We need an all-insulated floor-standing cabinet for low-voltage gear that sits outdoors all year: pump stations, street lighting, small distribution points. Contractors buy it empty and fit it out themselves, partly from behind, so I want full access at front and back: a clear opening of at least 330 x 770 mm on both sides. It has to match our plinth and canopy, so it's 1000 high, 500 wide and 420 deep, within 3 mm. Only a handle (30 mm at most) and small heads on top (5 mm) may stand proud. Plinth and canopy both bolt on with M8 at 276 x 320 mm. The plate brackets take M8 in each side wall, 240 mm apart in depth and 500 in height, centred. Leave about 240 x 260 mm of flat floor that they can drill for glands.

It should be class II for 1000 V AC, IP65 and IK10 to IEC 62208, and pass the 960 °C glow wire. It carries 65 kg of gear inside and 12 kg on the door. Two people lift it off the van, so keep it under 28 kg empty.

The door opens at least 105 degrees and can be rehung on the other side on site. One hand shuts it, with no more than 120 N. It must lock itself when shut and open with the usual 5 mm double-bar key (DIN 43668), because people forget to lock up. It'll get abused: 130 N on the handle with the lock frozen solid, and 90 N on the edge of the open door against its stop. We expect to sell 8,000 a year at a middle price. It shouldn't look or feel cheap, but it has to compete.

---

**What the brief really asks**

Three demands pull against each other. Class II and IP65 want an unbroken insulating wall. Access at front and back wants two large openings, each with a long seal. A lock that draws the door in evenly wants moving metal along the door's edge. The seal also sets most of the loads, since it pushes on door, hinges and lock for the life of the cabinet.

Sheet steel would need a second, insulating lining to be class II. Glass-reinforced polyester (SMC) is insulation and structure in one, and suits sun, frost and the glow wire. The wall is 4 mm.

**Keep lock and hinges outside the seal**

The main decision is where the seal runs. If it ran near the door's edge, the lock's shaft, the handle's screws and the rear screws would all need seals of their own. I set it inboard, on a lip whose centreline is a rectangle of about 374 x 868 mm. Lock, hinges and rear screws sit outside it, and no hole leads through the shell to the inside. The thinnest floor, behind the M8 inserts, is 3 mm.

The price is width. Each side wall has a flange 65 mm deep, so 370 of the 500 mm stays open. The clear height is 865 mm.

**A shell of two mouldings, each used twice**

A one-piece body can't be pressed: the flanges turn in at front and rear and would trap the core. So the shell is two side walls and two caps. Top and bottom come from one mould, left and right from another, so each mould makes 16,000 pressings a year. Compression moulding asks for open trays, 1 degree of draft and ribs along the pull.

The joints must not upset the lip. Each end of a side has a tongue that enters the cap's rim with 0.3 mm of play and bears on the cap's screw bosses. A 4 mm EPDM sponge fills the 2.7 mm seam, squeezed by a third, and runs out between the lips into the main gasket.

Each cap has six screws from inside and four blind M8 inserts at 276 x 320 mm. Two ribs, 50 mm high, stand in line with the inserts and prop the skirts that carry the lip. They leave about 270 x 290 mm of floor free for glands.

**How hard the gasket pushes**

The gasket is polyurethane foam, 24 wide and 15 high. The lip enters it 6 mm, which is 40%. I take 0.4 N per mm of length: 2 x (374 + 868) x 0.4 is about 990 N. Half goes to the hinge side and half to the lock side.

Door and rear panel are trays 25 mm deep with six cross ribs. They need them, because nothing holds their top and bottom edges directly. The rear panel has eight screws in wells that bear on the flange, so the wells set the squeeze and the screw torque does not.

**Four hooks and one rod**

One latch at mid-height would leave 434 mm of gasket above and below it to the door's stiffness. Four separate quarter-turn locks would mean four turns of a key. I use one rod and four hooks, at 195 and 390 mm above and below the middle, each taking about 125 N.

The rod is 30 x 3 mm zinc-plated strip with a window for each hook. Shut, it overlaps the hook by 20.5 mm, of which the hook's ramp takes 11. Its stroke of 23.3 mm frees it with 2.8 mm to spare. The hooks have ramps 7.5 mm high, so closing draws the door into its foam.

A polyamide guide stands 60 mm above and below each hook. Over that 120 mm span, 125 N bends the strip about 0.4 mm. Over 195 mm it would be four times as much, taken straight from the squeeze.

**A handle that lifts**

A lever that turns would sweep past the door's edge, which is only 22 mm from the handle's centreline. This one lifts out of a housing 34 mm wide and 24.5 mm high. A link ties it to the base, so lifting it 38 degrees, free play included, pushes a slider and the rod down. On the way back the tip moves about 77 mm for 23.3 mm of rod, a mean gain of 3.3, and the gain is greatest as lever and link straighten.

The worst case is a lever pushed home on a rod that has frozen just short of shut. The tip is 135 mm from the slider's pin and the link's line passes 14.5 mm from it, so 130 x 135 / 14.5 gives up to 1,210 N in the link. Link and slider are therefore die-cast zinc. Lever, housing and base are PA6-GF30, with pads and lugs about 4.4 mm thick round the 4 mm stainless rivets.

**Locking without being asked**

A sprung bolt hooks 3 mm over a pin in the lever. The key turns a cam 35 degrees either way and draws the bolt 4.2 mm, which clears the pin by 1.2 mm. At that angle the cam's corner is still 4.1 mm off centre, so the spring can turn the key back, provided friction stays low. A torsion spring then tips the lever out some 20 mm for the fingers. A swinging cover keeps dirt off the keyway.

**Hinges that stop the door**

Three die-cast hinges stand 390 mm apart. Toes on the door leaves meet shoulders on the body leaves at 120 degrees. With 90 N at 489 mm from the pins, each hinge takes 14.7 Nm if they share evenly. That is about 1,930 N at a toe 7.6 mm from the axis. Both leaves reach well past their screws, which keeps the pull on the threads in the SMC low.

For the other hand, the door is turned over. Handle, rod, hinge leaves and keepers are refitted in holes that are symmetric, and each keeper is a double hook for that reason.

**Made and bought**

Housing, base, lever, key cover and guides are injection moulded. Hinge leaves, slider, link, bolt and key insert are die-cast zinc. Rod and keepers are stamped, hinge pins cold headed. Thread-forming stainless screws in three sizes, rivets, clips, brass inserts and the O-ring are bought.

**Order of assembly**

1. Press and drill the panels; fit inserts, seals, body leaves and keepers, and stick the warning inside the door.
2. Set both sides into the bottom cap and screw them from inside, then the top.
3. Build the handle on its base: slider, spring, link, bolt and key insert, then lever and housing.
4. Screw handle, rod, guides and door leaves to the door.
5. Hang the open door, drop in the pins and clip them.
6. Screw on the rear panel and check all four hooks.

**Check against the brief**

The model doesn't yet have the door stay, the sprung latch, the door mounts or the thicker slider posts that are called for below.

- Size: met, 1000 x 500 x 420 mm. The handle adds 24.5 mm and the top's blanking screws 2.5 mm.
- Opening: met, 370 x 865 mm front and rear.
- M8 patterns and gland floor: met, 276 x 320 mm on both caps, 240 x 500 mm in each side, and about 270 x 290 mm of free floor where 240 x 260 is asked.
- Mass: met, 24.8 kg.
- 65 kg inside: to be tested. It puts 80 N on each of eight side inserts if shared evenly.
- 12 kg on the door: missed until the door has mounts, then to be tested, and only with the cabinet bolted down. Empty and loose, it can tip forward under that load with the door open. So a PET label of 100 x 100 mm inside the door warns to bolt the cabinet down before anything is mounted there. It is printed both ways up, because the door is turned over for the other hand. The door has nothing to fix gear to yet; it needs mounts that don't pierce its wall.
- IP65: to be tested. Play and give may cut the squeeze from 40% to an estimated 27%.
- IK10, glow wire, 1000 V and class II: to be tested. No metal passes through the wall inside the seal line.
- Outdoors all year: to be tested for sunlight and corrosion. Rod and keepers are zinc-plated steel outside the seal, so the coating they need has to be worked out before release.
- Door angle: met, 120 degrees. Holding the door there is missed, since wind can move it. Before release it needs a stay that catches by itself at full swing, can be freed by the hand that shuts the door and can change sides with it; the wind it must hold has to be worked out.
- Either hand: met, but it is a refit with tools.
- Key: not shown yet. The insert has a 5 mm pin in a 9.6 mm bore, with a slot of 14 x 2.8 mm, 6 mm deep. These sizes have to be checked against DIN 43668 and tried with a standard key.
- Self-locking: missed. It locks only once the lever is folded home and the key has sprung back. A door that is just pushed to stays unlocked. Before release it needs a sprung latch that catches as the door is pushed to, hung on either side, and that only the key draws back. How the key reaches it has to be worked out, and its push counts towards the 120 N.
- 120 N to close: to be tested. I allow 290 N on the rod. If that peak comes at mid-stroke, where the lever gains about 2.65, it takes 109 N. A third of the way in, where it gains about 2.2, it would take some 130 N and miss the target. So the force along the hooks' ramp has to be worked out before release, and the ramp reshaped if the peak comes that early. The door must also be pushed home by its face before the lever is folded.
- 130 N on a frozen lock: to be tested. The slider's posts are the weak spot. They see about 130 MPa if the rod holds their ends square, and close to zinc's yield of some 220 MPa if it doesn't. That leaves no margin, so the posts must be made thicker, and their slots wider, before the test.
- 90 N on the open door: to be tested, since three hinges never share evenly. One that meets its stop alone would take all 44 Nm, and its leaves and screws have to be worked out for that first.
- Middle price: not costed. Shared moulds and few kinds of screw are what I've done towards it. Whether it looks or feels cheap has to be judged on a first sample.

design.py (build123d, millimetres) builds the pieces and their assembly, and ends with product, the parts list, where each made piece names the folder of its shop programs. Its other words: bodies: what moves as one, the first standing still; joins: how the copies of a body hold; joints: a tree, each at 0 in the pose drawn; after: joints that move first; holds_by: the pair that keeps a setting, or hand, or load; stops: copies that meet at the end of a range; loops: pins that close a linkage; followers: pushed along until they touch; springs: their two ends; order: each copy with the way it comes from, and how far; show: about six seconds of the product at work; set: formed after fitting; carries: the load of its use; yearly: how many are made in a year; spec: the ratings, loads, sizes and flows of such a product; tools: tool points with their payload. Part 1 of 2:

FILE: design.py
"""Floor-standing polyester enclosure, 1000 x 500 x 420, IP65, class II, with a lift handle and four locking points."""

from math import acos, cos, radians, sqrt, tan

from build123d import *


WIDTH, DEPTH, HEIGHT = 500, 420, 1000
WALL, RIB, DRAFT = 4, 2.8, 1
CORNER_R, ROOT_R = WALL / 2, RIB / 2  # inside corners are rounded by half the wall, or half the rib
LEAN = tan(radians(DRAFT))
PLAY = 0.2

# Shell: two caps and two sides, whose lips frame the front and the rear opening
BODY_DEPTH = 362
SEAM_Z, SEAM_GAP = 70, 2.7
CAP_HEIGHT = SEAM_Z - SEAM_GAP / 2
SIDE_HEIGHT = HEIGHT - 2 * SEAM_Z - SEAM_GAP
FRAME, LIP_Y = 65, 197  # depth of the side's flanges, tip of the sealing lip
STATIONS = (-390, -195, 0, 195, 390)  # pairs of blind holes up each flange, from mid-height
HINGE_STATIONS, LOCK_STATIONS = STATIONS[::2], STATIONS[:2] + STATIONS[3:]
HOLE_IN, HOLE_PITCH = 38, 40
TONGUE_IN, TONGUE_RISE = WALL + 0.3, SEAM_GAP + 3  # each end of a side steps up into the cap's rim, which it locates
TONGUE_R = 1  # at its root, under the joint seal
JOINT_SCREWS = [(54, -158), (26, 0), (54, 158)]  # from the outer face and from mid-depth; two stand close to the lips
CAP_RIB_HEIGHT = 50
GUTTER_Y, GUTTER_HEIGHT = 188, 6  # an upstand on the cap's lip leads rain past the gasket
CAP_INSERTS = [(x, y) for x in (-138, 138) for y in (-160, 160)]  # ISO metric M8, for canopy or plinth
SIDE_INSERTS = [(x, y) for x in (-120, 120) for y in (-250, 250)]  # ISO metric M8, for plate brackets
INSERT_M, INSERT_D, INSERT_LENGTH = 8, 12, 14  # self-tapping, screwed into moulded blind holes
INSERT_PILOT, INSERT_DEEP, INSERT_BOSS = 11.2, 16.5, (24, 19.5)
BLANK_HEAD = (13, 2.5)
RIM_RISE = FRAME * LEAN  # the cap's rim follows the draft of the side's end flange
CAP_RIM = [(-WIDTH / 2, -CAP_HEIGHT), (WIDTH / 2, -CAP_HEIGHT), (WIDTH / 2 - FRAME, RIM_RISE - CAP_HEIGHT), (FRAME - WIDTH / 2, RIM_RISE - CAP_HEIGHT)]
SEAL_THICK, SEAL_R, SEAL_SPARE, SEAL_TIP = 4, 4, 1.5, LIP_Y + 0.25  # squeezed by a third; its ends stand out round the lips, into the gaskets
SEAL_HALF = [(0, BODY_DEPTH / 2, SEAL_R), (FRAME - WALL - SEAL_SPARE, BODY_DEPTH / 2), (FRAME - WALL - SEAL_SPARE, SEAL_TIP), (FRAME + SEAL_SPARE, SEAL_TIP),
             (FRAME + SEAL_SPARE, BODY_DEPTH / 2 - TONGUE_IN), (TONGUE_IN, BODY_DEPTH / 2 - TONGUE_IN, SEAL_R)]
SEAL_OUTLINE = [(x, -y, *r) for x, y, *r in SEAL_HALF] + SEAL_HALF[::-1]

# Thread-forming screws (diameter, length), their pilots and clearance holes
SHELL_SCREW, SHELL_PILOT, SHELL_CLEAR, SHELL_DEEP = (4.8, 19), 4.1, 5.5, 17
DOOR_SCREW, DOOR_PILOT, DOOR_CLEAR, DOOR_DEEP = (4.2, 13), 3.5, 4.8, 10.5
COVER_SCREW, COVER_PILOT, COVER_WASHER = (2.9, 8), 2.3, (3.2, 9, 0.8)

# Door and rear panel: z = 0 is the outer face, y is up from mid-height
DOOR_WIDTH, DOOR_HEIGHT, DOOR_DEPTH, DOOR_EDGE = 498, 988, 25, 5
BEVEL, BEVEL_ANGLE = 42, 3
GASKET_X, GASKET_Y = WIDTH / 2 - FRAME + WALL / 2, HEIGHT / 2 - SEAM_Z + WALL  # its middle lies on the lip
GASKET_WIDTH, GASKET_HEIGHT, TRACK_HEIGHT = 24, 15, 6  # the lip enters the foam 6 mm, less what play, door and shell give
CROSS_RIBS, CROSS_PITCH, CROSS_HEIGHT, CROSS_ROOT = 6, 164, 32, 3.6
BOSS_D, BOSS_Z = 11, -15.5
LABEL, LABEL_R, LABEL_AT = (36, 12, 0.2), 1, (200, -429)
WARNING = (100, 100, 0.2)  # in the middle of the door's inner face, between the ribs; printed both ways up, to serve either hand

# Hinge
HINGE_X, HINGE_Z, SWING = 240, -13, 120
KNUCKLE_R, KNUCKLE, STOP_LENGTH, LEAF_LENGTH, END_PLAY = 5.5, 16, 35, 48, 1.6
FOOT, NECK_END, FOOT_TOE, FOOT_HEEL = 4.5, 24, 22, 58  # the body leaf's foot reaches well to either side of its screws
LEAF_HOLES, LEAF_HEEL, LEAF_RIB = [(-16, -18.5), (-16, 18.5)], 30, 3.6
NOTCH_LENGTH, NOTCH_CLEAR = STOP_LENGTH + 5, 6.5  # the notch's floor passes the axis at this distance, and backs the door leaf's toes
STOP_IN, STOP_DOWN = 2, 6  # from the axis to the edge of the body leaf's shoulders, which the toes meet at full swing
TOE = [(2.3, -KNUCKLE_R), (5.2, -2.4), *[tuple(Vector(-STOP_IN, -down).rotate(Axis.Z, SWING))[:2] for down in (5.3, 9.2)]]
HINGE_PIN, HINGE_HEAD, PIN_TAIL = 6, (8, 2), (5, 2.5)
CLIP_GROOVE, CLIP_D, CLIP_THICK = 4, 9, 0.7  # DIN 6799
PIN_OUTLINE = [(PIN_TAIL[0] / 2 - 0.5, -LEAF_LENGTH - PIN_TAIL[1]), (PIN_TAIL[0] / 2, 0.5 - LEAF_LENGTH - PIN_TAIL[1]), (PIN_TAIL[0] / 2, 0.5 - LEAF_LENGTH),
               (HINGE_PIN / 2, 1.5 - LEAF_LENGTH), (HINGE_PIN / 2, 0), (HINGE_HEAD[0] / 2, 0), (HINGE_HEAD[0] / 2, HINGE_HEAD[1] - 0.5), (HINGE_HEAD[0] / 2 - 0.5, HINGE_HEAD[1])]

# Handle: z = 0 is the face of the door, y is up from its middle
HANDLE_X, HANDLE_Y, HANDLE_WIDTH, HANDLE_LENGTH = -227, -3.5, 34, 267
CREST, BOW_R = 24.5, 800
LEVER_WIDTH, LEVER_TOP, LEVER_END, TOP_GAP, GAP = 19.4, 84, -58, 2, 0.4
SKIN, BASE_THICK, HOUSING_SCREWS, BASE_SCREW, HANDLE_BOSS = 2.5, 2, (-121, 121), 0, 9
SKIN_R = SKIN / 2  # inside corners
HANDLE_SCREWS = (*HOUSING_SCREWS, BASE_SCREW)
PIN, PIN_LENGTH, PIN_HEAD = 4, 19.2, (6.4, 0.7)  # countersunk semi-tubular rivets, drawn as set
SLIDER_PIN, ELBOW_PIN, BASE_PIN, CATCH_PIN = (77, 11), (42, 16), (9, 6.5), (-41, 13)  # (y, z)
LEVER_PINS = SLIDER_PIN, ELBOW_PIN, CATCH_PIN
INNER_WIDTH, SLIDER_WIDTH, LUG_R = 10, 13.6, 5  # slider and link run between pads and lugs 4.4 thick
CHEEK = [(LEVER_END, 17), (-49, 17.5), (-46.5, 8.5), (-36, 8.5), (-30, 12), (17, 12), (32, 6), (79, 6), (LEVER_TOP, 10.5)]  # a finger's notch at the tip
LEVER_SIDE = [*CHEEK, (LEVER_TOP - 0.9, CREST + 1), (LEVER_END + 0.4, CREST + 1)]
POSTS, POST_D, SLIDER_Z, SLIDER_THICK = (52, 72), 8, BASE_THICK + PLAY, 3
LIFT, FREE_PLAY = 35, 3
ARM = (Vector(ELBOW_PIN) - Vector(SLIDER_PIN)).rotate(Axis.Z, -LIFT)
LINK = Vector(ELBOW_PIN) - Vector(BASE_PIN)
STROKE = SLIDER_PIN[0] + ARM.X - BASE_PIN[0] - sqrt(LINK.length**2 - (SLIDER_PIN[1] + ARM.Y - BASE_PIN[1]) ** 2)
SLOT_Y, SLOT_LENGTH = (sum(POSTS) - STROKE) / 2, POSTS[1] - POSTS[0] + STROKE + POST_D  # what the slider's posts sweep
WIRE, COIL_R, COIL_PITCH, COIL_TURNS, LEG, LEG_ANGLES = 1, 2.9, 1.05, 4, 14, (10.1, 21.8)  # lever spring
COIL_ANGLE = 360 * COIL_TURNS + 180 - sum(LEG_ANGLES)
COIL_LENGTH = COIL_PITCH * COIL_ANGLE / 360
SPRING_TIPS = Vector(COIL_R, -LEG, 0), Vector(COIL_R, LEG, COIL_LENGTH).rotate(Axis.Z, COIL_ANGLE)

# Key insert, bolt and key cover
DECK_UNDER, DECK_TOP = 8, 10.2
KEY_Y, CAM_R, CAM_FLAT, GATE_FLAT, KEY_NECK, KEY_SPIGOT = -74, 11, 6, 10, 17, 6
KEY_PIN, KEY_BARREL, KEY_BARS, KEY_DEEP = 5, 9.6, (14, 2.8), 6  # double-bar key on a 5 mm pin, DIN 43668
KEY_TURN, KEY_STUD_R, KEY_STUD_D = 35, 7.5, 4  # a stud stops the key either way, while the bolt's spring can still turn it back
THROW = CAM_R * cos(acos(CAM_FLAT / CAM_R) - radians(KEY_TURN)) - CAM_FLAT
BOLT_WIDTH, BOLT_BAR, NOSE_WIDTH = 27.6, 3, 9.6
NOSE_Y, NOSE_Z = CATCH_PIN[0] - PIN / 2 - 0.3, CATCH_PIN[1] + PIN / 2
THROAT = [(NOSE_Y - 0.7, BASE_THICK), (NOSE_Y, NOSE_Z), (NOSE_Y + 3.3, NOSE_Z)]  # where the catch pin lies under the nose
HORN_WIDTH, HORN_LENGTH, HORN_END = 3.6, 23, CATCH_PIN[0] + 6  # the bolt's horns reach past the catch pin, so that a pull on the lever can't tip it
RAIL_WIDTH, RAIL_LENGTH, RAIL_PITCH = 2, 28, 22.6  # they run under two rails of the housing, which carry the deck on
SPRING_D, SPRING_WIRE, SPRING_LENGTH, SPRING_Y = 5, 0.5, 16, KEY_Y - CAM_FLAT - BOLT_BAR
COVER_Y, COVER_SWING, PEG_D, STUD_R, STUD_D = -110, 90, 6, 11.5, 5
RING_CORD, PEG_Z = 2, DECK_UNDER - 1.6  # an O-ring, squeezed by a fifth, holds the cover where it is left
LEAD_IN, LEAD_ANGLE, LEAD_R = 0.8, 18, 0.2  # the peg's lead-in ends under the middle of the ring
COVER_R = LEVER_END - COVER_Y
DRAIN, DRAIN_X = 4, 9

# Rod, guides and keepers
STRIP, BEND_R = 3.04, 3
ROD_WIDTH, ROD_ENDS, ROD_Z, ROD_PLAY = 30, (-461, 484), BOSS_Z - 0.4, 0.5
GUIDE_OFFSET, GUIDE_SHANK, GUIDE_FLANGE, GUIDE_SINK = 60, 8, (18, 3), 1.5
GUIDES = [y + offset for y in LOCK_STATIONS for offset in (-GUIDE_OFFSET, GUIDE_OFFSET)]  # one on either side of each hook
HOOK_STEM, HOOK_DEPTH, HOOK_R, RAMP, RAMP_R, WEB = 4.5, 10.8, 1.5, (11, 7.5), 25, 9.1  # the ramp flattens as the gasket's force grows
FOOT_LENGTH, FOOT_END = 56, HOLE_IN + 8
HOOK_IN, HOOK_TIP = WIDTH / 2 + HANDLE_X, FOOT_LENGTH / 2
HOOK_Z = (DEPTH - BODY_DEPTH) / 2 + ROD_Z - HOOK_IN * LEAN + 0.05
HOOK = [(HOOK_TIP, WEB, HOOK_R), (HOOK_STEM, WEB, HOOK_R), (HOOK_STEM, HOOK_Z, HOOK_R), (HOOK_TIP - RAMP[0], HOOK_Z, RAMP_R),
        (HOOK_TIP, HOOK_Z + RAMP[1], HOOK_R), (HOOK_TIP, HOOK_Z + HOOK_DEPTH, HOOK_R)]  # half of a double hook, which serves either hand of the door

UP, DOWN = (Align.CENTER, Align.CENTER, Align.MIN), (Align.CENTER, Align.CENTER, Align.MAX)


def flange(turn, reach):
    """On the outside of a side's drafted flange: x runs in from the outer edge, y along it, z out of the face."""
    return Rot(0, 0, turn) * Pos(reach, 0, 0) * Rot(0, 90 - DRAFT, 0)


FLIP = Rot(180, 0, 0)
TOP, BOTTOM = Pos(0, 0, HEIGHT), FLIP
RIGHT = Location(Plane.YZ.offset(WIDTH / 2)) * Pos(0, HEIGHT / 2)
LEFT = Rot(0, 0, 180) * RIGHT
DOOR = Location(Plane.XZ.offset(DEPTH / 2)) * Pos(0, HEIGHT / 2)
REAR = Rot(0, 0, 180) * DOOR
HANDLE = DOOR * Pos(HANDLE_X, 0)
EDGES = [flange(turn, BODY_DEPTH / 2) for turn in (0, 180)]
ENDS = [flange(turn, SIDE_HEIGHT / 2) for turn in (90, 270)]
LOCK_EDGE, HINGE_EDGE = LEFT * EDGES[0], RIGHT * EDGES[1]
FOOT_HOLES = [Pos(HOLE_IN, -HOLE_PITCH / 2), Pos(HOLE_IN, HOLE_PITCH / 2)]
EDGE_HOLES = [edge * Pos(0, y) * hole for edge in EDGES for y in STATIONS for hole in FOOT_HOLES]
END_HOLES = [end * Pos(x, y, TONGUE_RISE) for end in ENDS for x, y in JOINT_SCREWS]
SIDE_SEATS = [Pos(x, y, -INSERT_BOSS[1]) * FLIP for x, y in SIDE_INSERTS]
CAP_SEATS = [TOP.inverse() * side * hole for side in (RIGHT, LEFT) for hole in END_HOLES[:3]]
REAR_SEATS = [REAR.inverse() * edge * Pos(HOLE_IN, y + HOLE_PITCH / 2 * y / abs(y))
              for edge in (RIGHT * EDGES[0], LEFT * EDGES[1]) for y in LOCK_STATIONS]
PIVOT = (HINGE_EDGE.inverse() * DOOR * Pos(HINGE_X, 0, HINGE_Z)).position
HEEL = PIVOT.X + STOP_IN - PIVOT.Z * LEAN
FLANK = [(PIVOT.X - KNUCKLE_R + 0.3, PIVOT.Z), (PIVOT.X - KNUCKLE_R + 1.1, PIVOT.Z - 2.6), (HEEL, 0)]  # the body leaf's outer side


def prism(length, width, height, corner=0, at=(0, 0, 0), draft=DRAFT):
    """A block that stands on `at`, or hangs from it if its height is negative, and narrows by the draft."""
    with BuildPart() as block:
        with BuildSketch():
            if not corner:
                Rectangle(length, width)
            elif 2 * corner == length == width:
                Circle(corner)
            elif 2 * corner == width:
                SlotOverall(length, width)
            else:
                RectangleRounded(length, width, corner)
        extrude(amount=abs(height), taper=draft)
    return Pos(at) * Rot(180 * (height < 0), 0, 0) * block.part


def post(d, height, at=(0, 0, 0), draft=DRAFT):
    return prism(d, d, height, d / 2, at, draft)


def across(points, width):
    """An outline (y, z), extruded evenly about x = 0."""
    with BuildPart() as bar:
        with BuildSketch(Plane.YZ):
            Polygon(*points, align=None)
        extrude(amount=width / 2, both=True)
    return bar.part


def crosswise(*pins):
    """The places of pins (y, z) that lie along x."""
    return [Pos(0, y, z) * Rot(0, 90, 0) for y, z in pins]


def turned(*profile):
    """A solid about z, from its outline (radius, z)."""
    with BuildPart() as solid:
        with BuildSketch(Plane.XZ):
            Polygon((0, profile[0][1]), *profile, (0, profile[-1][1]), align=None)
        revolve(axis=Axis.Z)
    return solid.part


def roots(builder):
    """The edges where the last feature stands on the inside of a panel's face."""
    return builder.edges(Select.NEW).filter_by_position(Axis.Z, -WALL - 0.1, 0)


def uprights(builder):
    """The edges where the last feature meets a wall along the pull."""
    return builder.edges(Select.NEW).filter_by(lambda edge: abs(edge.tangent_at().Z) > 0.9)


def both_ways(half):
    return half + FLIP * half


# ---- Shell

def insert_boss():
    return post(INSERT_BOSS[0], WALL - 1 - INSERT_BOSS[1], (0, 0, 1 - WALL))


def insert_hole():
    return post(INSERT_PILOT, -INSERT_DEEP, draft=0.6)


def make_cap(drilled=True):
    with BuildPart() as cap:
        add(prism(WIDTH, BODY_DEPTH, CAP_HEIGHT, 5, (0, 0, -CAP_HEIGHT)))
        fillet(cap.edges().group_by(Axis.Z)[-1], 3)
        add(prism(2 * GASKET_X + WALL, 2 * LIP_Y, WALL + RIM_RISE, 0, (0, 0, -CAP_HEIGHT)))
        fillet(cap.edges(Select.NEW), CORNER_R)
        with GridLocations(0, 2 * GUTTER_Y, 1, 2):
            add(prism(2 * GASKET_X, RIB, GUTTER_HEIGHT + 1, 0, (0, 0, WALL + RIM_RISE - CAP_HEIGHT - 1)))
        fillet(cap.edges(Select.NEW), ROOT_R)
        with BuildPart(mode=Mode.SUBTRACT) as room:
            add(prism(WIDTH - 2 * WALL, BODY_DEPTH - 2 * WALL, CAP_HEIGHT - WALL, 4, (0, 0, -CAP_HEIGHT)))
            with BuildPart(mode=Mode.SUBTRACT) as ribs:
                for x, y, _ in (seat.position for seat in CAP_SEATS):  # screw bosses, tied to the skirt
                    web = WIDTH / 2 - abs(x) - 2.5
                    add(post(13, WALL - CAP_HEIGHT, (x, y, 1 - WALL)))
                    add(prism(web, CROSS_ROOT, -40, 0, (x + x / abs(x) * web / 2, y, 1 - WALL)))
                    fillet(uprights(ribs), 3)
                for x, _ in CAP_INSERTS[::2]:  # ribs prop both skirts against the gaskets, and leave the middle free for glands
                    add(prism(CROSS_ROOT, BODY_DEPTH - WALL, -CAP_RIB_HEIGHT, 0, (x, 0, 1 - WALL)))
                with Locations(*CAP_INSERTS):
                    add(insert_boss())
            fillet(room.edges().group_by(Axis.Z)[-1] + uprights(room), CORNER_R)
        with BuildSketch(Plane.XZ):
            Polygon(*CAP_RIM, align=None)
        extrude(amount=DEPTH, both=True, mode=Mode.SUBTRACT)
        with Locations(*CAP_SEATS):
            Box(20, 20, 5, align=DOWN, mode=Mode.SUBTRACT)
            if drilled:
                Hole(SHELL_PILOT / 2, SHELL_DEEP)
        with Locations(*CAP_INSERTS):
            add(insert_hole(), mode=Mode.SUBTRACT)
    return cap.part


def make_side(drilled=True):
    length, width = SIDE_HEIGHT + 2 * FRAME * LEAN, BODY_DEPTH + 2 * FRAME * LEAN
    with BuildPart() as side:
        add(prism(width, length, FRAME, 0, (0, 0, -FRAME)))
        fillet(side.edges().group_by(Axis.Z)[-1].filter_by(Axis.Y), 3)
        add(prism(2 * LIP_Y, length, WALL, 0, (0, 0, -FRAME)))
        fillet(side.edges(Select.NEW).filter_by(Axis.Y), CORNER_R)
        tongue = prism(BODY_DEPTH - 2 * TONGUE_IN, length + 2 * TONGUE_RISE, FRAME - TONGUE_IN, 0, (0, 0, -FRAME))
        add(tongue.fillet(SEAL_R, tongue.edges().group_by(Axis.Z)[-1].filter_by(Axis.Y)))
        fillet(side.edges(Select.NEW), TONGUE_R)
        with BuildPart(mode=Mode.SUBTRACT) as room:
            add(prism(BODY_DEPTH - 2 * (TONGUE_IN + WALL), length + 2 * (TONGUE_RISE - WALL), FRAME - TONGUE_IN - WALL, 3.5, (0, 0, -FRAME)))
            fillet(room.edges().group_by(Axis.Z)[-1], CORNER_R)
            add(prism(width - 2 * WALL, length - 2 * WALL, FRAME - WALL, 4, (0, 0, -FRAME)))
            with BuildPart(mode=Mode.SUBTRACT):
                with Locations(*[(0, y) for y in STATIONS]):  # ribs, and pads that keep the flange holes blind
                    with GridLocations(0, HOLE_PITCH, 1, 2):
                        add(prism(BODY_DEPTH - 6, RIB, -8, 0, (0, 0, 1 - WALL)))
                    with GridLocations(BODY_DEPTH - 23, HOLE_PITCH, 2, 2):
                        add(prism(20, 12, -FOOT_END + 3, 0, (0, 0, 1 - WALL)))
                for x, _ in SIDE_INSERTS[::2]:
                    add(prism(RIB, SIDE_HEIGHT - 6, -9, 0, (x, 0, 1 - WALL)))
                with Locations(*SIDE_INSERTS):
                    add(insert_boss())
            fillet(room.edges().group_by(Axis.Z)[-1] + uprights(room), CORNER_R)
        with Locations(*SIDE_SEATS):
            add(insert_hole(), mode=Mode.SUBTRACT)
        if drilled:
            with Locations(*EDGE_HOLES):
                Hole(SHELL_PILOT / 2, SHELL_DEEP)
            with Locations(*END_HOLES):
                Hole(SHELL_CLEAR / 2, WALL + 1)
    return side.part


def make_joint_seal():
    """Lies in the rebate round the side's tongue, under the cap's rim, and runs out between the lips into the gaskets."""
    with BuildPart() as seal:
        with BuildSketch() as outline:
            Polygon(*[corner[:2] for corner in SEAL_OUTLINE], align=None)
            fillet(outline.vertices().filter_by_position(Axis.X, -1, TONGUE_IN + 1), SEAL_R)
        extrude(amount=SEAL_THICK)
    return seal.part


# ---- Door and rear panel

def slab(inset):
    """The outer shape of a panel, or the room in it."""
    end, drop = DOOR_HEIGHT / 2, BEVEL * tan(radians(BEVEL_ANGLE))
    with BuildPart() as body:
        with BuildSketch(Plane.YZ) as profile:
            Polygon((-end, -DOOR_DEPTH), (end, -DOOR_DEPTH), (end, -drop - inset), (end - BEVEL, -inset), (BEVEL - end, -inset), (-end, -drop - inset), align=None)
            fillet(profile.vertices().group_by(Axis.Y)[-1], 100)
        extrude(amount=WIDTH, both=True)
        add(prism(DOOR_WIDTH - 2 * inset, DOOR_HEIGHT - 2 * inset, DOOR_DEPTH + 1, DOOR_EDGE + 1.5 - inset, (0, 0, -DOOR_DEPTH)), mode=Mode.INTERSECT)
        rim = body.faces().filter_by(lambda face: abs(face.normal_at().Z) < 0.1)
        fillet(rim.edges().filter_by_position(Axis.Z, -drop - inset - 1, 1), max(DOOR_EDGE - inset, CORNER_R))
    return body.part


def ring(offset, width, height, z=-WALL):
    """A rib that hangs from z and runs round the opening, offset from the middle of the lip."""
    outer, inner = offset + width / 2, offset - width / 2 + height * LEAN
    with BuildPart() as rib:
        add(prism(2 * (GASKET_X + outer), 2 * (GASKET_Y + outer), -height, max(5 + outer, 3), (0, 0, z)))
        add(prism(2 * (GASKET_X + inner), 2 * (GASKET_Y + inner), height, max(5 + inner, 3), (0, 0, z - height)), mode=Mode.SUBTRACT)
    return rib.part


def panel(*bosses):
    track = (GASKET_WIDTH + RIB) / 2 + 0.1
    with BuildPart() as tray:
        add(slab(0))
        add(slab(WALL), mode=Mode.SUBTRACT)
        with BuildPart():  # the gasket's track, and ribs
            add([ring(offset, RIB, TRACK_HEIGHT + 1, 1 - WALL) for offset in (-track, track)] + list(bosses))
            with GridLocations(120, 0, 2, 1):
                add(prism(RIB, 2 * (GASKET_Y - track), -TRACK_HEIGHT, 0, (0, 0, 1 - WALL)))
            with GridLocations(0, CROSS_PITCH, 1, CROSS_RIBS):
                add(prism(2 * (GASKET_X - track), CROSS_ROOT, -CROSS_HEIGHT - 1, 0, (0, 0, 1 - WALL)))
        fillet(roots(tray), CORNER_R)
    return tray.part


def notches():
    """Openings for the hinges in the door's rim; both ends of each pin stay behind the rim, out of reach."""
    return [prism(20, NOTCH_LENGTH, DOOR_DEPTH + HINGE_Z + NOTCH_CLEAR, 0, (DOOR_WIDTH / 2, y, -DOOR_DEPTH), 3) for y in HINGE_STATIONS]


def make_door():
    leaf_bosses = [(HINGE_X + x, y + v) for y in HINGE_STATIONS for x, v in LEAF_HOLES]
    bosses, slots = leaf_bosses + [(HANDLE_X, y) for y in GUIDES], [(HANDLE_X, SLOT_Y), (HANDLE_X, -SLOT_Y)]
    heel = LEAF_HEEL + LEAF_HOLES[0][0]
    with BuildPart() as door:
        add(panel())
        add(notches(), mode=Mode.SUBTRACT)
        with BuildPart():
            with Locations(*leaf_bosses):  # ribs under the heels of the door leaves
                add(prism(heel, WALL, BOSS_Z + WALL - 1, 0, (-heel / 2, 0, 1 - WALL)))
            with Locations(*bosses):
                add(post(BOSS_D, BOSS_Z + WALL - 1, (0, 0, 1 - WALL)))
            with Locations(*slots):  # collared slots for the slider, one for each hand of the door
                add(prism(POST_D + 9, SLOT_LENGTH + 11, BOSS_Z + WALL - 1, 6, (0, 0, 1 - WALL)))
        fillet(roots(door), CORNER_R)
        with Locations(*bosses):
            add(post(DOOR_PILOT, DOOR_DEEP, (0, 0, BOSS_Z), 0), mode=Mode.SUBTRACT)
        with Locations(*slots):
            add(prism(POST_D + 2, SLOT_LENGTH + 4, -BOSS_Z, 3, (0, 0, BOSS_Z)), mode=Mode.SUBTRACT)
        with Locations(*[(HANDLE_X, y) for y in HANDLE_SCREWS]):
            Hole(DOOR_CLEAR / 2)
    return door.part


def wells():
    """The pockets and holes for the rear screws."""
    with BuildPart() as pockets:
        for seat in REAR_SEATS:
            add(post(14, seat.position.Z, (seat.position.X, seat.position.Y, 0)))
        with Locations(*REAR_SEATS):
            Box(20, 20, 2 * WALL, mode=Mode.SUBTRACT)
        fillet(pockets.edges(Select.NEW), ROOT_R)
        for seat in REAR_SEATS:
            add(post(SHELL_CLEAR + 0.5, WALL + 2, seat.position - (0, 0, 1), 0))
    return pockets.part


def make_rear_panel():
    with BuildPart() as rear:
        # The wells bear on the flange and set the squeeze
        add(panel(*[post(23, z + WALL - 2, (x, y, 1 - WALL)) for x, y, z in (seat.position for seat in REAR_SEATS)]))
        with Locations(*REAR_SEATS):
            Box(25, 25, 5, align=DOWN, mode=Mode.SUBTRACT)
        add(wells(), mode=Mode.SUBTRACT)
    return rear.part


def make_gasket():
    with BuildPart() as gasket:  # polyurethane, foamed in a mould instead of in its track
        add(ring(0, GASKET_WIDTH, GASKET_HEIGHT, 0))
        fillet(gasket.edges().group_by(Axis.Z)[0], 5)
        fillet(gasket.edges().group_by(Axis.Z)[-1], CORNER_R)  # to the corners of its track
    return gasket.part


def make_label(size=LABEL):
    with BuildPart() as label:
        with BuildSketch():
            RectangleRounded(*size[:2], LABEL_R)
        extrude(amount=size[2])
    return label.part


# ---- Hinges

def half_bore(start, end):
    """The hole for a hinge pin, from the middle of the hinge outward; it widens by its core's draft."""
    radius = (HINGE_PIN + PLAY) / 2
    straight = [(radius, z) for z in sorted({0, start})]
    return turned(*straight, (radius + (end - start) * tan(radians(0.7)), end))


KNUCKLE_BORE, ARM_BORE = (0, KNUCKLE / 2), (KNUCKLE / 2, LEAF_LENGTH / 2)


def leaf_hollows():
    """They core out the neck and the shoulders of the body leaf."""
    with BuildPart() as hollows:
        add(prism(NECK_END, KNUCKLE - 8, PIVOT.Z - KNUCKLE_R, 0, (NECK_END / 2 + 1, 0, 0), 2))
        with GridLocations(0, (KNUCKLE + STOP_LENGTH) / 2 - 3.5, 1, 2):
            add(prism(6, 5, FOOT, 0, (HEEL + 6.5, 0, 0), 2))
        add(prism(2 * (NECK_END - 3), 2 * FOOT_LENGTH, PIVOT.Z, draft=36), mode=Mode.INTERSECT)
    return hollows.part


def make_body_leaf():
    top = PIVOT.Z - STOP_DOWN
    with BuildPart() as leaf:
        with BuildSketch(Plane.XZ):
            with Locations((PIVOT.X, PIVOT.Z)):
                Circle(KNUCKLE_R)
            Polygon((FOOT_HEEL - 3, 0), (FOOT_HEEL - 3.1, FOOT), (PIVOT.X + 2, PIVOT.Z + KNUCKLE_R - 0.5), *FLANK, align=None)
        extrude(amount=KNUCKLE, both=True)
        add(prism(3 * FOOT_HEEL, KNUCKLE, 30), mode=Mode.INTERSECT)
        with BuildPart(mode=Mode.SUBTRACT):  # leaves two ribs from the knuckle to the heel
            with BuildSketch(Plane.XZ):
                Polygon((NECK_END, FOOT), (FOOT_HEEL, FOOT), (FOOT_HEEL, 25), (PIVOT.X + 2, 25), align=None)
            extrude(amount=KNUCKLE, both=True)
            add(prism(3 * FOOT_HEEL, KNUCKLE - 2 * LEAF_RIB, -25, 0, (0, 0, 25), 2), mode=Mode.INTERSECT)
        with BuildPart():  # shoulders
            with BuildSketch(Plane.XZ):
                Polygon((HEEL, 0), (NECK_END, 0), (NECK_END, FOOT), (HEEL + 6, top), (HEEL + top * LEAN, top), align=None)
            extrude(amount=STOP_LENGTH, both=True)
            add(prism(2 * FOOT_HEEL, STOP_LENGTH, PIVOT.Z), mode=Mode.INTERSECT)
        add(prism(FOOT_HEEL - FOOT_TOE, FOOT_LENGTH, FOOT, 4, ((FOOT_HEEL + FOOT_TOE) / 2, 0, 0)))
        add(leaf_hollows(), mode=Mode.SUBTRACT)
        add(Pos(PIVOT) * Rot(90, 0, 0) * both_ways(half_bore(*KNUCKLE_BORE)), mode=Mode.SUBTRACT)
        with Locations(*FOOT_HOLES):
            add(post(SHELL_CLEAR + 0.2, -FOOT, (0, 0, FOOT), 2), mode=Mode.SUBTRACT)
    return leaf.part


def bridge_hollow():
    """Room for the body leaf's ribs under the bar that joins the door leaf's arms."""
    return prism(2 * LEAF_HEEL + 4, KNUCKLE + END_PLAY, 3.5, 0, (0, 0, -KNUCKLE_R), 4)


def make_door_leaf():
    top, seat, gap = NOTCH_CLEAR - PLAY, BOSS_Z - HINGE_Z, KNUCKLE + END_PLAY
    with BuildPart() as leaf:
        with BuildSketch(Plane.XZ):
            Polygon(*TOE, (TOE[-1][0] - 0.1, top), (-8, top), (-LEAF_HEEL - 1, 1), (-LEAF_HEEL - 1, -KNUCKLE_R), align=None)
        extrude(amount=LEAF_LENGTH, both=True)
        add(prism(2 * LEAF_HEEL, LEAF_LENGTH, 13, 2, (0, 0, -KNUCKLE_R)), mode=Mode.INTERSECT)
        add(prism(2 * (LEAF_HEEL - 6), gap, -13, 1, (0, 0, 13 - KNUCKLE_R)), mode=Mode.SUBTRACT)
        add(bridge_hollow(), mode=Mode.SUBTRACT)
        with GridLocations(0, gap + 2 * LEAF_RIB + 20, 1, 2):  # seats for the door's bosses
            add(prism(30, 20, -10, 1, (-22, 0, seat + 10)), mode=Mode.SUBTRACT)
        with GridLocations(0, STOP_LENGTH + 20, 1, 2):  # beyond the toes the arms pass behind the door's rim
            add(prism(20, 20, -13, 1, (14.2, 0, 13 - KNUCKLE_R)), mode=Mode.SUBTRACT)
        add(Rot(90, 0, 0) * both_ways(half_bore(*ARM_BORE)), mode=Mode.SUBTRACT)
        with Locations(*LEAF_HOLES):
            Hole(DOOR_CLEAR / 2)
    return leaf.part


def make_hinge_pin():
    with BuildPart() as pin:
        add(turned(*PIN_OUTLINE))
        with BuildSketch(Plane.XY.offset(-LEAF_LENGTH - PLAY)):  # groove for a DIN 6799 clip
            Circle(HINGE_PIN)
            Circle(CLIP_GROOVE / 2, mode=Mode.SUBTRACT)
        extrude(amount=-CLIP_THICK - 0.05, mode=Mode.SUBTRACT)
    return pin.part


# ---- Handle

def bow(inset):
    """What lies under the bowed face of the handle."""
    with BuildPart() as drum:
        with Locations(Pos(0, 0, CREST - BOW_R) * Rot(0, 90, 0)):
            Cylinder(BOW_R - inset, 2 * HANDLE_WIDTH)
    return drum.part


def handle_body(inset):
    """The outer shape that housing and key cover share, or the room in it."""
    with BuildPart() as body:
        add(prism(HANDLE_WIDTH - 2 * inset, HANDLE_LENGTH - 2 * inset, CREST + 1, max(4 - inset, 2), (0, HANDLE_Y, 0)))
        add(bow(inset), mode=Mode.INTERSECT)
        fillet(body.faces().sort_by(Axis.Z)[-1].edges(), max(3 - inset, SKIN_R))
    return body.part


def cover_sweep():
    """What the key cover's upper end sweeps, with a gap round it."""
    return post(2 * COVER_R + 2.8, -CREST, (0, COVER_Y, DECK_TOP + CREST), 3)


def drains():
    """Notches under the lower end of the housing."""
    return [prism(DRAIN, 8, DRAIN, 0, (x, HANDLE_Y - HANDLE_LENGTH / 2, 0), 3) for x in (-DRAIN_X, DRAIN_X)]


def make_housing():
    window = LEVER_TOP + TOP_GAP - COVER_Y
    with BuildPart() as housing:
        add(handle_body(0))
        with BuildPart(mode=Mode.SUBTRACT) as room:
            add(handle_body(SKIN))
            add(post(2 * COVER_R - 1, -CREST, (0, COVER_Y, DECK_UNDER + CREST)), mode=Mode.SUBTRACT)
            fillet(room.edges().filter_by_position(Axis.Z, DECK_UNDER - 0.1, DECK_UNDER + 0.1).sort_by(Axis.Y)[:-1], SKIN_R)
        with GridLocations(RAIL_PITCH, 0, 2, 1):
            add(prism(RAIL_WIDTH, RAIL_LENGTH, DECK_UNDER + SKIN - CREST, 0, (0, HORN_END - RAIL_LENGTH / 2, CREST - SKIN)))
        add(cover_sweep(), mode=Mode.SUBTRACT)
        add(prism(LEVER_WIDTH + 2 * GAP + 0.3, window, DECK_TOP - CREST - 1, 1, (0, COVER_Y + window / 2, CREST + 1)), mode=Mode.SUBTRACT)
        add(prism(HANDLE_WIDTH - 3, HANDLE_LENGTH - 3, BASE_THICK, 2.5, (0, HANDLE_Y, 0)), mode=Mode.SUBTRACT)  # rebate for the base
        fillet(housing.edges().filter_by_position(Axis.Z, BASE_THICK - 0.1, BASE_THICK + 0.1).sort_by(Axis.X)[0], 0.4)
        add(drains(), mode=Mode.SUBTRACT)
        for y, roof in zip(HOUSING_SCREWS, (DECK_TOP - 1, DECK_TOP + 3.3)):
            add(post(HANDLE_BOSS, -roof, (0, y, roof)))
            fillet(housing.edges(Select.NEW), SKIN_R / 2)
            add(post(DOOR_PILOT + 0.1, DOOR_DEEP + 2, (0, y, 0), 0.6), mode=Mode.SUBTRACT)
        with Locations((0, KEY_Y)):
            Hole(KEY_NECK / 2 + PLAY)
        with Locations((0, COVER_Y)):
            Hole(PEG_D / 2 + 0.1)
        with BuildSketch(Plane.XY.offset(DECK_UNDER - SKIN_R)):  # its ends stop the cover
            SlotArc(Edge.make_circle(STUD_R, Plane((0, COVER_Y)), 90 - COVER_SWING, 90), STUD_D + 0.1)
        extrude(amount=DECK_TOP - DECK_UNDER + SKIN_R, mode=Mode.SUBTRACT)
    return housing.part


def peg():
    """The key cover's pivot; the O-ring goes on over a lead-in with rounded edges (ISO 3601-2)."""
    radius = PEG_D / 2
    with BuildPart() as pivot:
        add(turned((radius - LEAD_IN * tan(radians(LEAD_ANGLE)), PEG_Z), (radius, PEG_Z + LEAD_IN), (radius, DECK_TOP)))
        fillet(pivot.edges().filter_by(GeomType.CIRCLE).sort_by(Axis.Z)[:2], LEAD_R)
    return pivot.part


def make_key_cover():
    """Swings aside to bare the key insert."""
    with BuildPart() as cover:
        add(handle_body(0))
        add(post(2 * COVER_R - 0.3, CREST, (0, COVER_Y, DECK_TOP), 0.6), mode=Mode.INTERSECT)
        with BuildPart(mode=Mode.SUBTRACT):
            add(handle_body(SKIN))
            add(post(2 * (COVER_R - SKIN), CREST, (0, COVER_Y, DECK_TOP)), mode=Mode.INTERSECT)
            add(prism(HANDLE_WIDTH, 40, CREST, 0, (0, COVER_Y - 39, 0)), mode=Mode.SUBTRACT)
        with Locations((0, COVER_Y)):
            add(post(PEG_D + 2.5, -5, (0, 0, DECK_TOP + 5)))
            add(peg())
            add(post(COVER_PILOT, COVER_SCREW[1], (0, 0, PEG_Z), 0), mode=Mode.SUBTRACT)
        with Locations((0, COVER_Y + STUD_R, DECK_TOP + 6.3)):  # the stop stud, braced by a rib
            add(post(STUD_D + 0.1, -8.2, draft=0.6))
            add(prism(HANDLE_WIDTH - 4, 1.8, -6))
    return cover.part


def half_rivet_hole():
    """From the middle of the handle outward, with its countersink."""
    head, end = PIN_HEAD[0] / 2, PIN_LENGTH / 2
    return turned((PIN / 2, 0), (PIN / 2, end - PIN_HEAD[1]), (head, end), (head, end + 1))


def lever_room():
    """The hollow of the lever, less the pads that thicken its cheeks round the rivets."""
    with BuildPart() as room:
        add(prism(LEVER_WIDTH - 2 * SKIN, HANDLE_LENGTH, CREST, draft=0.6))
        add(bow(SKIN), mode=Mode.INTERSECT)
        with Locations(*[(0, y, CREST) for y, _ in LEVER_PINS]), GridLocations(INNER_WIDTH + 6.3, 0, 2, 1):
            add(prism(6, 16, -CREST, 2, draft=0.6), mode=Mode.SUBTRACT)
        fillet(room.faces().sort_by(Axis.Z)[-1].edges().sort_by(Axis.Y)[1:-1], SKIN_R)
    return room.part


def make_lever():
    with BuildPart() as lever:
        add(across(LEVER_SIDE, HANDLE_WIDTH))
        add(prism(LEVER_WIDTH + 0.4, HANDLE_LENGTH, CREST + 1, draft=0.6), mode=Mode.INTERSECT)
        add(bow(0), mode=Mode.INTERSECT)
        fillet(lever.faces().sort_by(Axis.Z)[-1].edges().sort_by(Axis.Y)[1:], 0.8)
        add(lever_room(), mode=Mode.SUBTRACT)
        add(cover_sweep(), mode=Mode.SUBTRACT)
        with Locations(*crosswise(*LEVER_PINS)):
            add(both_ways(half_rivet_hole()), mode=Mode.SUBTRACT)
    return lever.part


def ears(pin, floor, outer, inner, radius, slot=0):
    """Two round-topped lugs that rise from a floor and carry a pin between them."""
    y, z = pin
    with BuildPart() as lugs:
        with BuildSketch(Plane.YZ):
            with Locations((y - slot / 2, z)):
                if slot:
                    SlotOverall(2 * radius + slot, 2 * radius)
                else:
                    Circle(radius)
            Polygon((y - slot - radius - 1, floor), (y + radius + 1, floor), (y + radius, z), (y - slot - radius, z), align=None)
        extrude(amount=outer, both=True)
        add(prism(outer, 30, 20, 0, (0, y, floor)), mode=Mode.INTERSECT)
        add(prism(inner + 40 * LEAN, 30, -20, 0, (0, y, floor + 20)), mode=Mode.SUBTRACT)
    return lugs.part


def make_handle_base():
    seat = SPRING_Y - SPRING_LENGTH
    trough = SPRING_LENGTH - THROW - PLAY  # its open end stops the bolt
    with BuildPart() as base:
        add(prism(HANDLE_WIDTH - 3.8, HANDLE_LENGTH - 3.8, BASE_THICK, 2.5, (0, HANDLE_Y, 0)))
        add(ears(BASE_PIN, BASE_THICK, LEVER_WIDTH + 0.2, INNER_WIDTH + 0.4, LUG_R))
        with Locations((0, BASE_SCREW, BASE_THICK)):  # ribs take the link's pull from the lugs to a screw in the door
            add(post(HANDLE_BOSS, DOOR_DEEP - BASE_THICK))
            add(prism(LEVER_WIDTH - 1, SKIN, 7))
            with GridLocations(LEVER_WIDTH - SKIN - 0.2, 0, 2, 1):
                add(prism(SKIN - 0.2, 14, 7))
        add(post(DOOR_PILOT + 0.1, DOOR_DEEP, (0, BASE_SCREW, 0), 0.6), mode=Mode.SUBTRACT)
        add(prism(SPRING_D + 4.4, trough + 2, SPRING_D, 0, (0, seat + trough / 2 - 1, BASE_THICK)))
        add(prism(SPRING_D + 0.6, SPRING_LENGTH, -SPRING_D, 0, (0, seat + SPRING_LENGTH / 2 - 0.05, BASE_THICK + SPRING_D)), mode=Mode.SUBTRACT)
        add(prism(2, 6, -SPRING_D, 0, (0, seat, BASE_THICK + SPRING_D)), mode=Mode.SUBTRACT)  # drains the trough
        with BuildSketch():  # the ends of the slots stop the key and the slider
            SlotArc(Edge.make_circle(KEY_STUD_R, Plane((0, KEY_Y)), 91 - KEY_TURN, 89 + KEY_TURN), KEY_STUD_D + 0.3)
            with Locations((0, SLOT_Y)):
                SlotOverall(SLOT_LENGTH, POST_D + 2 * PLAY, rotation=90)
            with Locations(*[(0, y) for y in HOUSING_SCREWS]):
                Circle((HANDLE_BOSS + PLAY) / 2)
            with Locations((0, KEY_Y)):
                Circle(KEY_SPIGOT / 2 + PLAY)
        extrude(amount=BASE_THICK, mode=Mode.SUBTRACT)
        with Locations(*crosswise(BASE_PIN)):
            add(both_ways(half_rivet_hole()), mode=Mode.SUBTRACT)
    return base.part


def slider_eye():
    """A short slot, along y, so that the spring can tip the lever out before the rod moves."""
    with BuildPart() as eye:
        with BuildSketch(Pos(0, -FREE_PLAY / 2)):
            SlotOverall(PIN + PLAY + FREE_PLAY, PIN + PLAY, rotation=90)
        extrude(amount=SLIDER_WIDTH / 2, both=True)
    return eye.part


def make_slider():
    with BuildPart() as slider:
        add(prism(SLIDER_WIDTH, 38, SLIDER_THICK, 1, (0, POSTS[0] + 13, SLIDER_Z)))
        add(ears(SLIDER_PIN, SLIDER_Z + SLIDER_THICK, INNER_WIDTH + 0.2, COIL_LENGTH + WIRE + PLAY, 4.4, FREE_PLAY))
        with Locations(*[(0, y) for y in POSTS]):
            add(post(POST_D, ROD_Z - SLIDER_Z, (0, 0, SLIDER_Z), 0.7))
            add(post(DOOR_PILOT + 0.3, SLIDER_Z + SLIDER_THICK - ROD_Z, (0, 0, ROD_Z), 0.8), mode=Mode.SUBTRACT)
        with Locations(*crosswise(SLIDER_PIN)):
            add(slider_eye(), mode=Mode.SUBTRACT)
    return slider.part


def make_link():
    """Lies flat here."""
    half, bore = INNER_WIDTH / 2, PIN + 0.5
    with BuildPart() as link:
        add(prism(LINK.length, 3.4, half - 1, 0, (LINK.length / 2, 0, 0)))
        with Locations((0, 0), (LINK.length, 0)):
            add(post(8.2, half, draft=1.5))
            add(post(bore, -half, (0, 0, half), 1.5), mode=Mode.SUBTRACT)
        mirror(about=Plane.XY)
    return link.part


def make_lever_spring():
    with BuildPart() as spring:
        with BuildLine() as path:
            coil = Helix(COIL_PITCH, COIL_LENGTH, COIL_R)
            Line(SPRING_TIPS[0], coil @ 0)
            Line(coil @ 1, SPRING_TIPS[1])
        with BuildSketch(Plane(SPRING_TIPS[0], z_dir=(0, 1, 0))):
            Circle(WIRE / 2)
        sweep(path=path.wire())
    return spring.part


def make_key_insert():
    """The bolt rests on the flat of the cam; a turn either way draws it back."""
    cam_top = DECK_UNDER - PLAY
    with BuildPart() as key:
        add(post(2 * CAM_R, BASE_THICK - cam_top, (0, 0, cam_top)))
        add(prism(4 * CAM_R, 2 * CAM_R, cam_top, 0, (0, -CAM_FLAT - CAM_R + 0.1, 0)), mode=Mode.SUBTRACT)
        add(prism(4 * CAM_R, 2 * CAM_R, cam_top, 0, (0, GATE_FLAT + CAM_R, 0)), mode=Mode.SUBTRACT)  # keeps the gate's stub off the bolt
        add(post(KEY_NECK, DECK_TOP - DECK_UNDER, (0, 0, cam_top)))
        add(post(KEY_SPIGOT, PLAY - BASE_THICK, (0, 0, BASE_THICK)))
        add(post(KEY_STUD_D, PLAY - BASE_THICK, (0, KEY_STUD_R, BASE_THICK)))
        add(post(KEY_BARREL, -KEY_DEEP, (0, 0, DECK_TOP - PLAY), 2), mode=Mode.SUBTRACT)
        add(prism(*KEY_BARS, -KEY_DEEP, 0.6, (0, 0, DECK_TOP - PLAY), 2), mode=Mode.SUBTRACT)
        add(post(KEY_PIN, KEY_DEEP - 0.5, (0, 0, DECK_TOP - PLAY - KEY_DEEP), 2))
    return key.part


def make_bolt():
    """A yoke round the cam, with a ramped nose that hooks over the lever's catch pin."""
    height, window = DECK_UNDER - BASE_THICK - 2 * PLAY, 2 * CAM_R + 0.6
    length = window + 2 * BOLT_BAR
    nose = [(KEY_Y + 16, BASE_THICK), *THROAT, (NOSE_Y + 3.2, NOSE_Z + 0.8), (NOSE_Y - 1.5, NOSE_Z + 4.6), (NOSE_Y - 5, NOSE_Z + 4.6),
            (NOSE_Y - 5.4, BASE_THICK + 4), (KEY_Y + 16, BASE_THICK + 4)]
    with BuildPart() as bolt:
        add(across(nose, 2 * NOSE_WIDTH))
        add(prism(NOSE_WIDTH, HANDLE_LENGTH, CREST), mode=Mode.INTERSECT)
        add(prism(BOLT_WIDTH, length, height, 2, (0, SPRING_Y + length / 2, BASE_THICK)))
        with GridLocations(BOLT_WIDTH - HORN_WIDTH, 0, 2, 1):
            add(prism(HORN_WIDTH, HORN_LENGTH, height, 1, (0, HORN_END - HORN_LENGTH / 2, BASE_THICK)))
        add(prism(window, window + 0.1, -height, 1, (0, SPRING_Y + length / 2, BASE_THICK + height)), mode=Mode.SUBTRACT)
    return bolt.part


def make_bolt_spring():
    with BuildPart() as spring:
        Cylinder(SPRING_D / 2, SPRING_LENGTH, align=UP)
        Hole(SPRING_D / 2 - SPRING_WIRE)
    return spring.part


# ---- Rod, guides and keepers

# The rod moves down to unlock. Each hook has a window, which runs on as the upper guide's slot, and a slot for the lower guide
SLOT_WIDTH, SLOT_END = GUIDE_SHANK + 0.5, GUIDE_SHANK / 2 + 1
ROD_SLOTS = [(y + start, y + guide + STROKE + SLOT_END) for y in LOCK_STATIONS
             for start, guide in ((-GUIDE_OFFSET - SLOT_END, -GUIDE_OFFSET), (-HOOK_STEM - 3, GUIDE_OFFSET))]
ROD_HOLES = [(y, DOOR_CLEAR) for y in POSTS] + [(BASE_SCREW, 10)]  # this one bares the handle's middle screw, as the slots do the others


def make_rod():
    with BuildPart() as rod:
        with BuildSketch():
            with Locations((0, sum(ROD_ENDS) / 2)):
                Rectangle(ROD_WIDTH, ROD_ENDS[1] - ROD_ENDS[0])
            for start, end in ROD_SLOTS:
                with Locations((0, (start + end) / 2)):
                    RectangleRounded(SLOT_WIDTH, end - start, HOOK_R, mode=Mode.SUBTRACT)
            for y, d in ROD_HOLES:
                with Locations((0, y)):
                    Circle(d / 2, mode=Mode.SUBTRACT)
        extrude(amount=-STRIP)
    return rod.part


def guide_sink():
    return post(8.6, GUIDE_SINK, draft=3)


def make_rod_guide():
    with BuildPart() as guide:
        add(post(*GUIDE_FLANGE))
        add(post(GUIDE_SHANK, STRIP + ROD_PLAY, (0, 0, GUIDE_FLANGE[1])))
        add(guide_sink(), mode=Mode.SUBTRACT)
        Hole(DOOR_CLEAR / 2)
    return guide.part


def make_keeper():
    outside = HOOK_IN - STRIP / 2
    with BuildPart() as keeper:
        with BuildSketch(Plane.YZ) as hook:
            Polygon((0, 0), (HOOK_TIP, 0), *[corner[:2] for corner in HOOK], (0, HOOK_Z + HOOK_DEPTH), align=None)
            for y, z, radius in HOOK:
                fillet(hook.vertices().sort_by_distance((y, z))[0], radius)
            mirror(about=Plane.YZ)
        extrude(amount=FOOT_END)
        with BuildSketch(Plane.XZ) as angle:
            Polygon((outside, 0), (FOOT_END, 0), (FOOT_END, STRIP), (outside + STRIP, STRIP), (outside + STRIP, 30), (outside, 30), align=None)
            fillet(angle.vertices().sort_by_distance((outside + STRIP, STRIP))[0], BEND_R)
            fillet(angle.vertices().sort_by_distance((outside, 0))[0], BEND_R + STRIP)
        extrude(amount=FOOT_LENGTH, both=True, mode=Mode.INTERSECT)
        with Locations(*FOOT_HOLES):
            Hole(SHELL_CLEAR / 2)
    return keeper.part


# ---- Bought parts

def make_screw(d, length):
    with BuildPart() as screw:
        with BuildSketch(Plane.XZ):
            Polygon((0, -length), (0.1 * d, -length), (d / 2, 0.8 * d - length), (d / 2, 0), (0.95 * d, 0), (0.95 * d, 0.48 * d),
                    (0.63 * d, 0.83 * d), (0, 0.83 * d), align=None)
        revolve(axis=Axis.Z)
    return screw.part


def make_insert():
    with BuildPart() as insert:
        Cylinder(INSERT_D / 2, INSERT_LENGTH, align=DOWN)
        Hole(INSERT_M / 2)
    return insert.part


def make_blanking_screw():
    with BuildPart() as screw:
        Cylinder(BLANK_HEAD[0] / 2, BLANK_HEAD[1], align=UP)
        fillet(screw.edges().group_by(Axis.Z)[-1], 1.5)
        Cylinder(INSERT_M / 2, 10, align=DOWN)
        with BuildSketch(Plane.XY.offset(BLANK_HEAD[1])):
            RegularPolygon(2, 6, major_radius=False)
        extrude(amount=-3, mode=Mode.SUBTRACT)
    return screw.part


def make_handle_rivet():
    with BuildPart() as rivet:
        add(both_ways(half_rivet_hole()))
        Cylinder(PIN_HEAD[0], PIN_LENGTH, mode=Mode.INTERSECT)
        with Locations((0, 0, PIN_LENGTH / 2)):
            Hole(PIN / 2 - 0.6, 2.5)
    return rivet.part


def make_o_ring():
    with BuildPart() as o_ring:
        Torus((PEG_D + RING_CORD) / 2, RING_CORD / 2)
    return o_ring.part


def make_washer(bore, outside, thick, mouth=0):
    with BuildPart() as washer:
        with BuildSketch():
            Circle(outside / 2)
            Circle(bore / 2, mode=Mode.SUBTRACT)
            if mouth:
                Rectangle(outside, mouth, align=(Align.MIN, Align.CENTER), mode=Mode.SUBTRACT)
        extrude(amount=thick)
    return washer.part

HINGES = [DOOR * Pos(HINGE_X, y, HINGE_Z) for y in HINGE_STATIONS]
PIN_HEADS = [Pos(hinge.position) * Pos(0, 0, LEAF_LENGTH / 2) for hinge in HINGES]
BODY_LEAVES = [HINGE_EDGE * Pos(0, -y) for y in HINGE_STATIONS]
KEEPERS = [LOCK_EDGE * Pos(0, y) for y in LOCK_STATIONS]
GUIDE_Z = BOSS_Z - STRIP - ROD_PLAY - GUIDE_FLANGE[1]
SPRING_AT = HANDLE * Pos(-COIL_LENGTH / 2, *SLIDER_PIN) * Location(Plane.YZ) * Rot(0, 0, LEG_ANGLES[0] - 90)
PEG_END = HANDLE * Pos(0, COVER_Y, PEG_Z) * FLIP
SCREWS = {  # where the head of each bears
    "Joint screw": [side * hole * Pos(0, 0, -WALL) * FLIP for hole in END_HOLES for side in (RIGHT, LEFT)],
    "Rear screw": [REAR * seat * Pos(0, 0, WALL) for seat in REAR_SEATS],
    "Keeper screw": [keeper * hole * Pos(0, 0, STRIP) for keeper in KEEPERS for hole in FOOT_HOLES],
    "Hinge screw": [leaf * hole * Pos(0, 0, FOOT) for leaf in BODY_LEAVES for hole in FOOT_HOLES],
    "Leaf screw": [hinge * Pos(x, y, -KNUCKLE_R) * FLIP for hinge in HINGES for x, y in LEAF_HOLES],
    "Handle screw": [HANDLE * Pos(0, y, -WALL) * FLIP for y in HANDLE_SCREWS],
    "Guide screw": [HANDLE * Pos(0, y, GUIDE_Z + GUIDE_SINK) * FLIP for y in GUIDES],
    "Rod screw": [HANDLE * Pos(0, y, ROD_Z - STRIP) * FLIP for y in POSTS],
}

if __name__ == "__main__":
    cap, side, gasket, seal, insert = make_cap(), make_side(), make_gasket(), make_joint_seal(), make_insert()
    body_leaf, door_leaf, hinge_pin, keeper, guide = make_body_leaf(), make_door_leaf(), make_hinge_pin(), make_keeper(), make_rod_guide()
    shell_screw, door_screw, blank, rivet = make_screw(*SHELL_SCREW), make_screw(*DOOR_SCREW), make_blanking_screw(), make_handle_rivet()
    clip = make_washer(CLIP_GROOVE, CLIP_D, CLIP_THICK, 3.3)
    link_at = Plane((0, *BASE_PIN), x_dir=(0, LINK.X, LINK.Y), z_dir=(1, 0, 0)).location
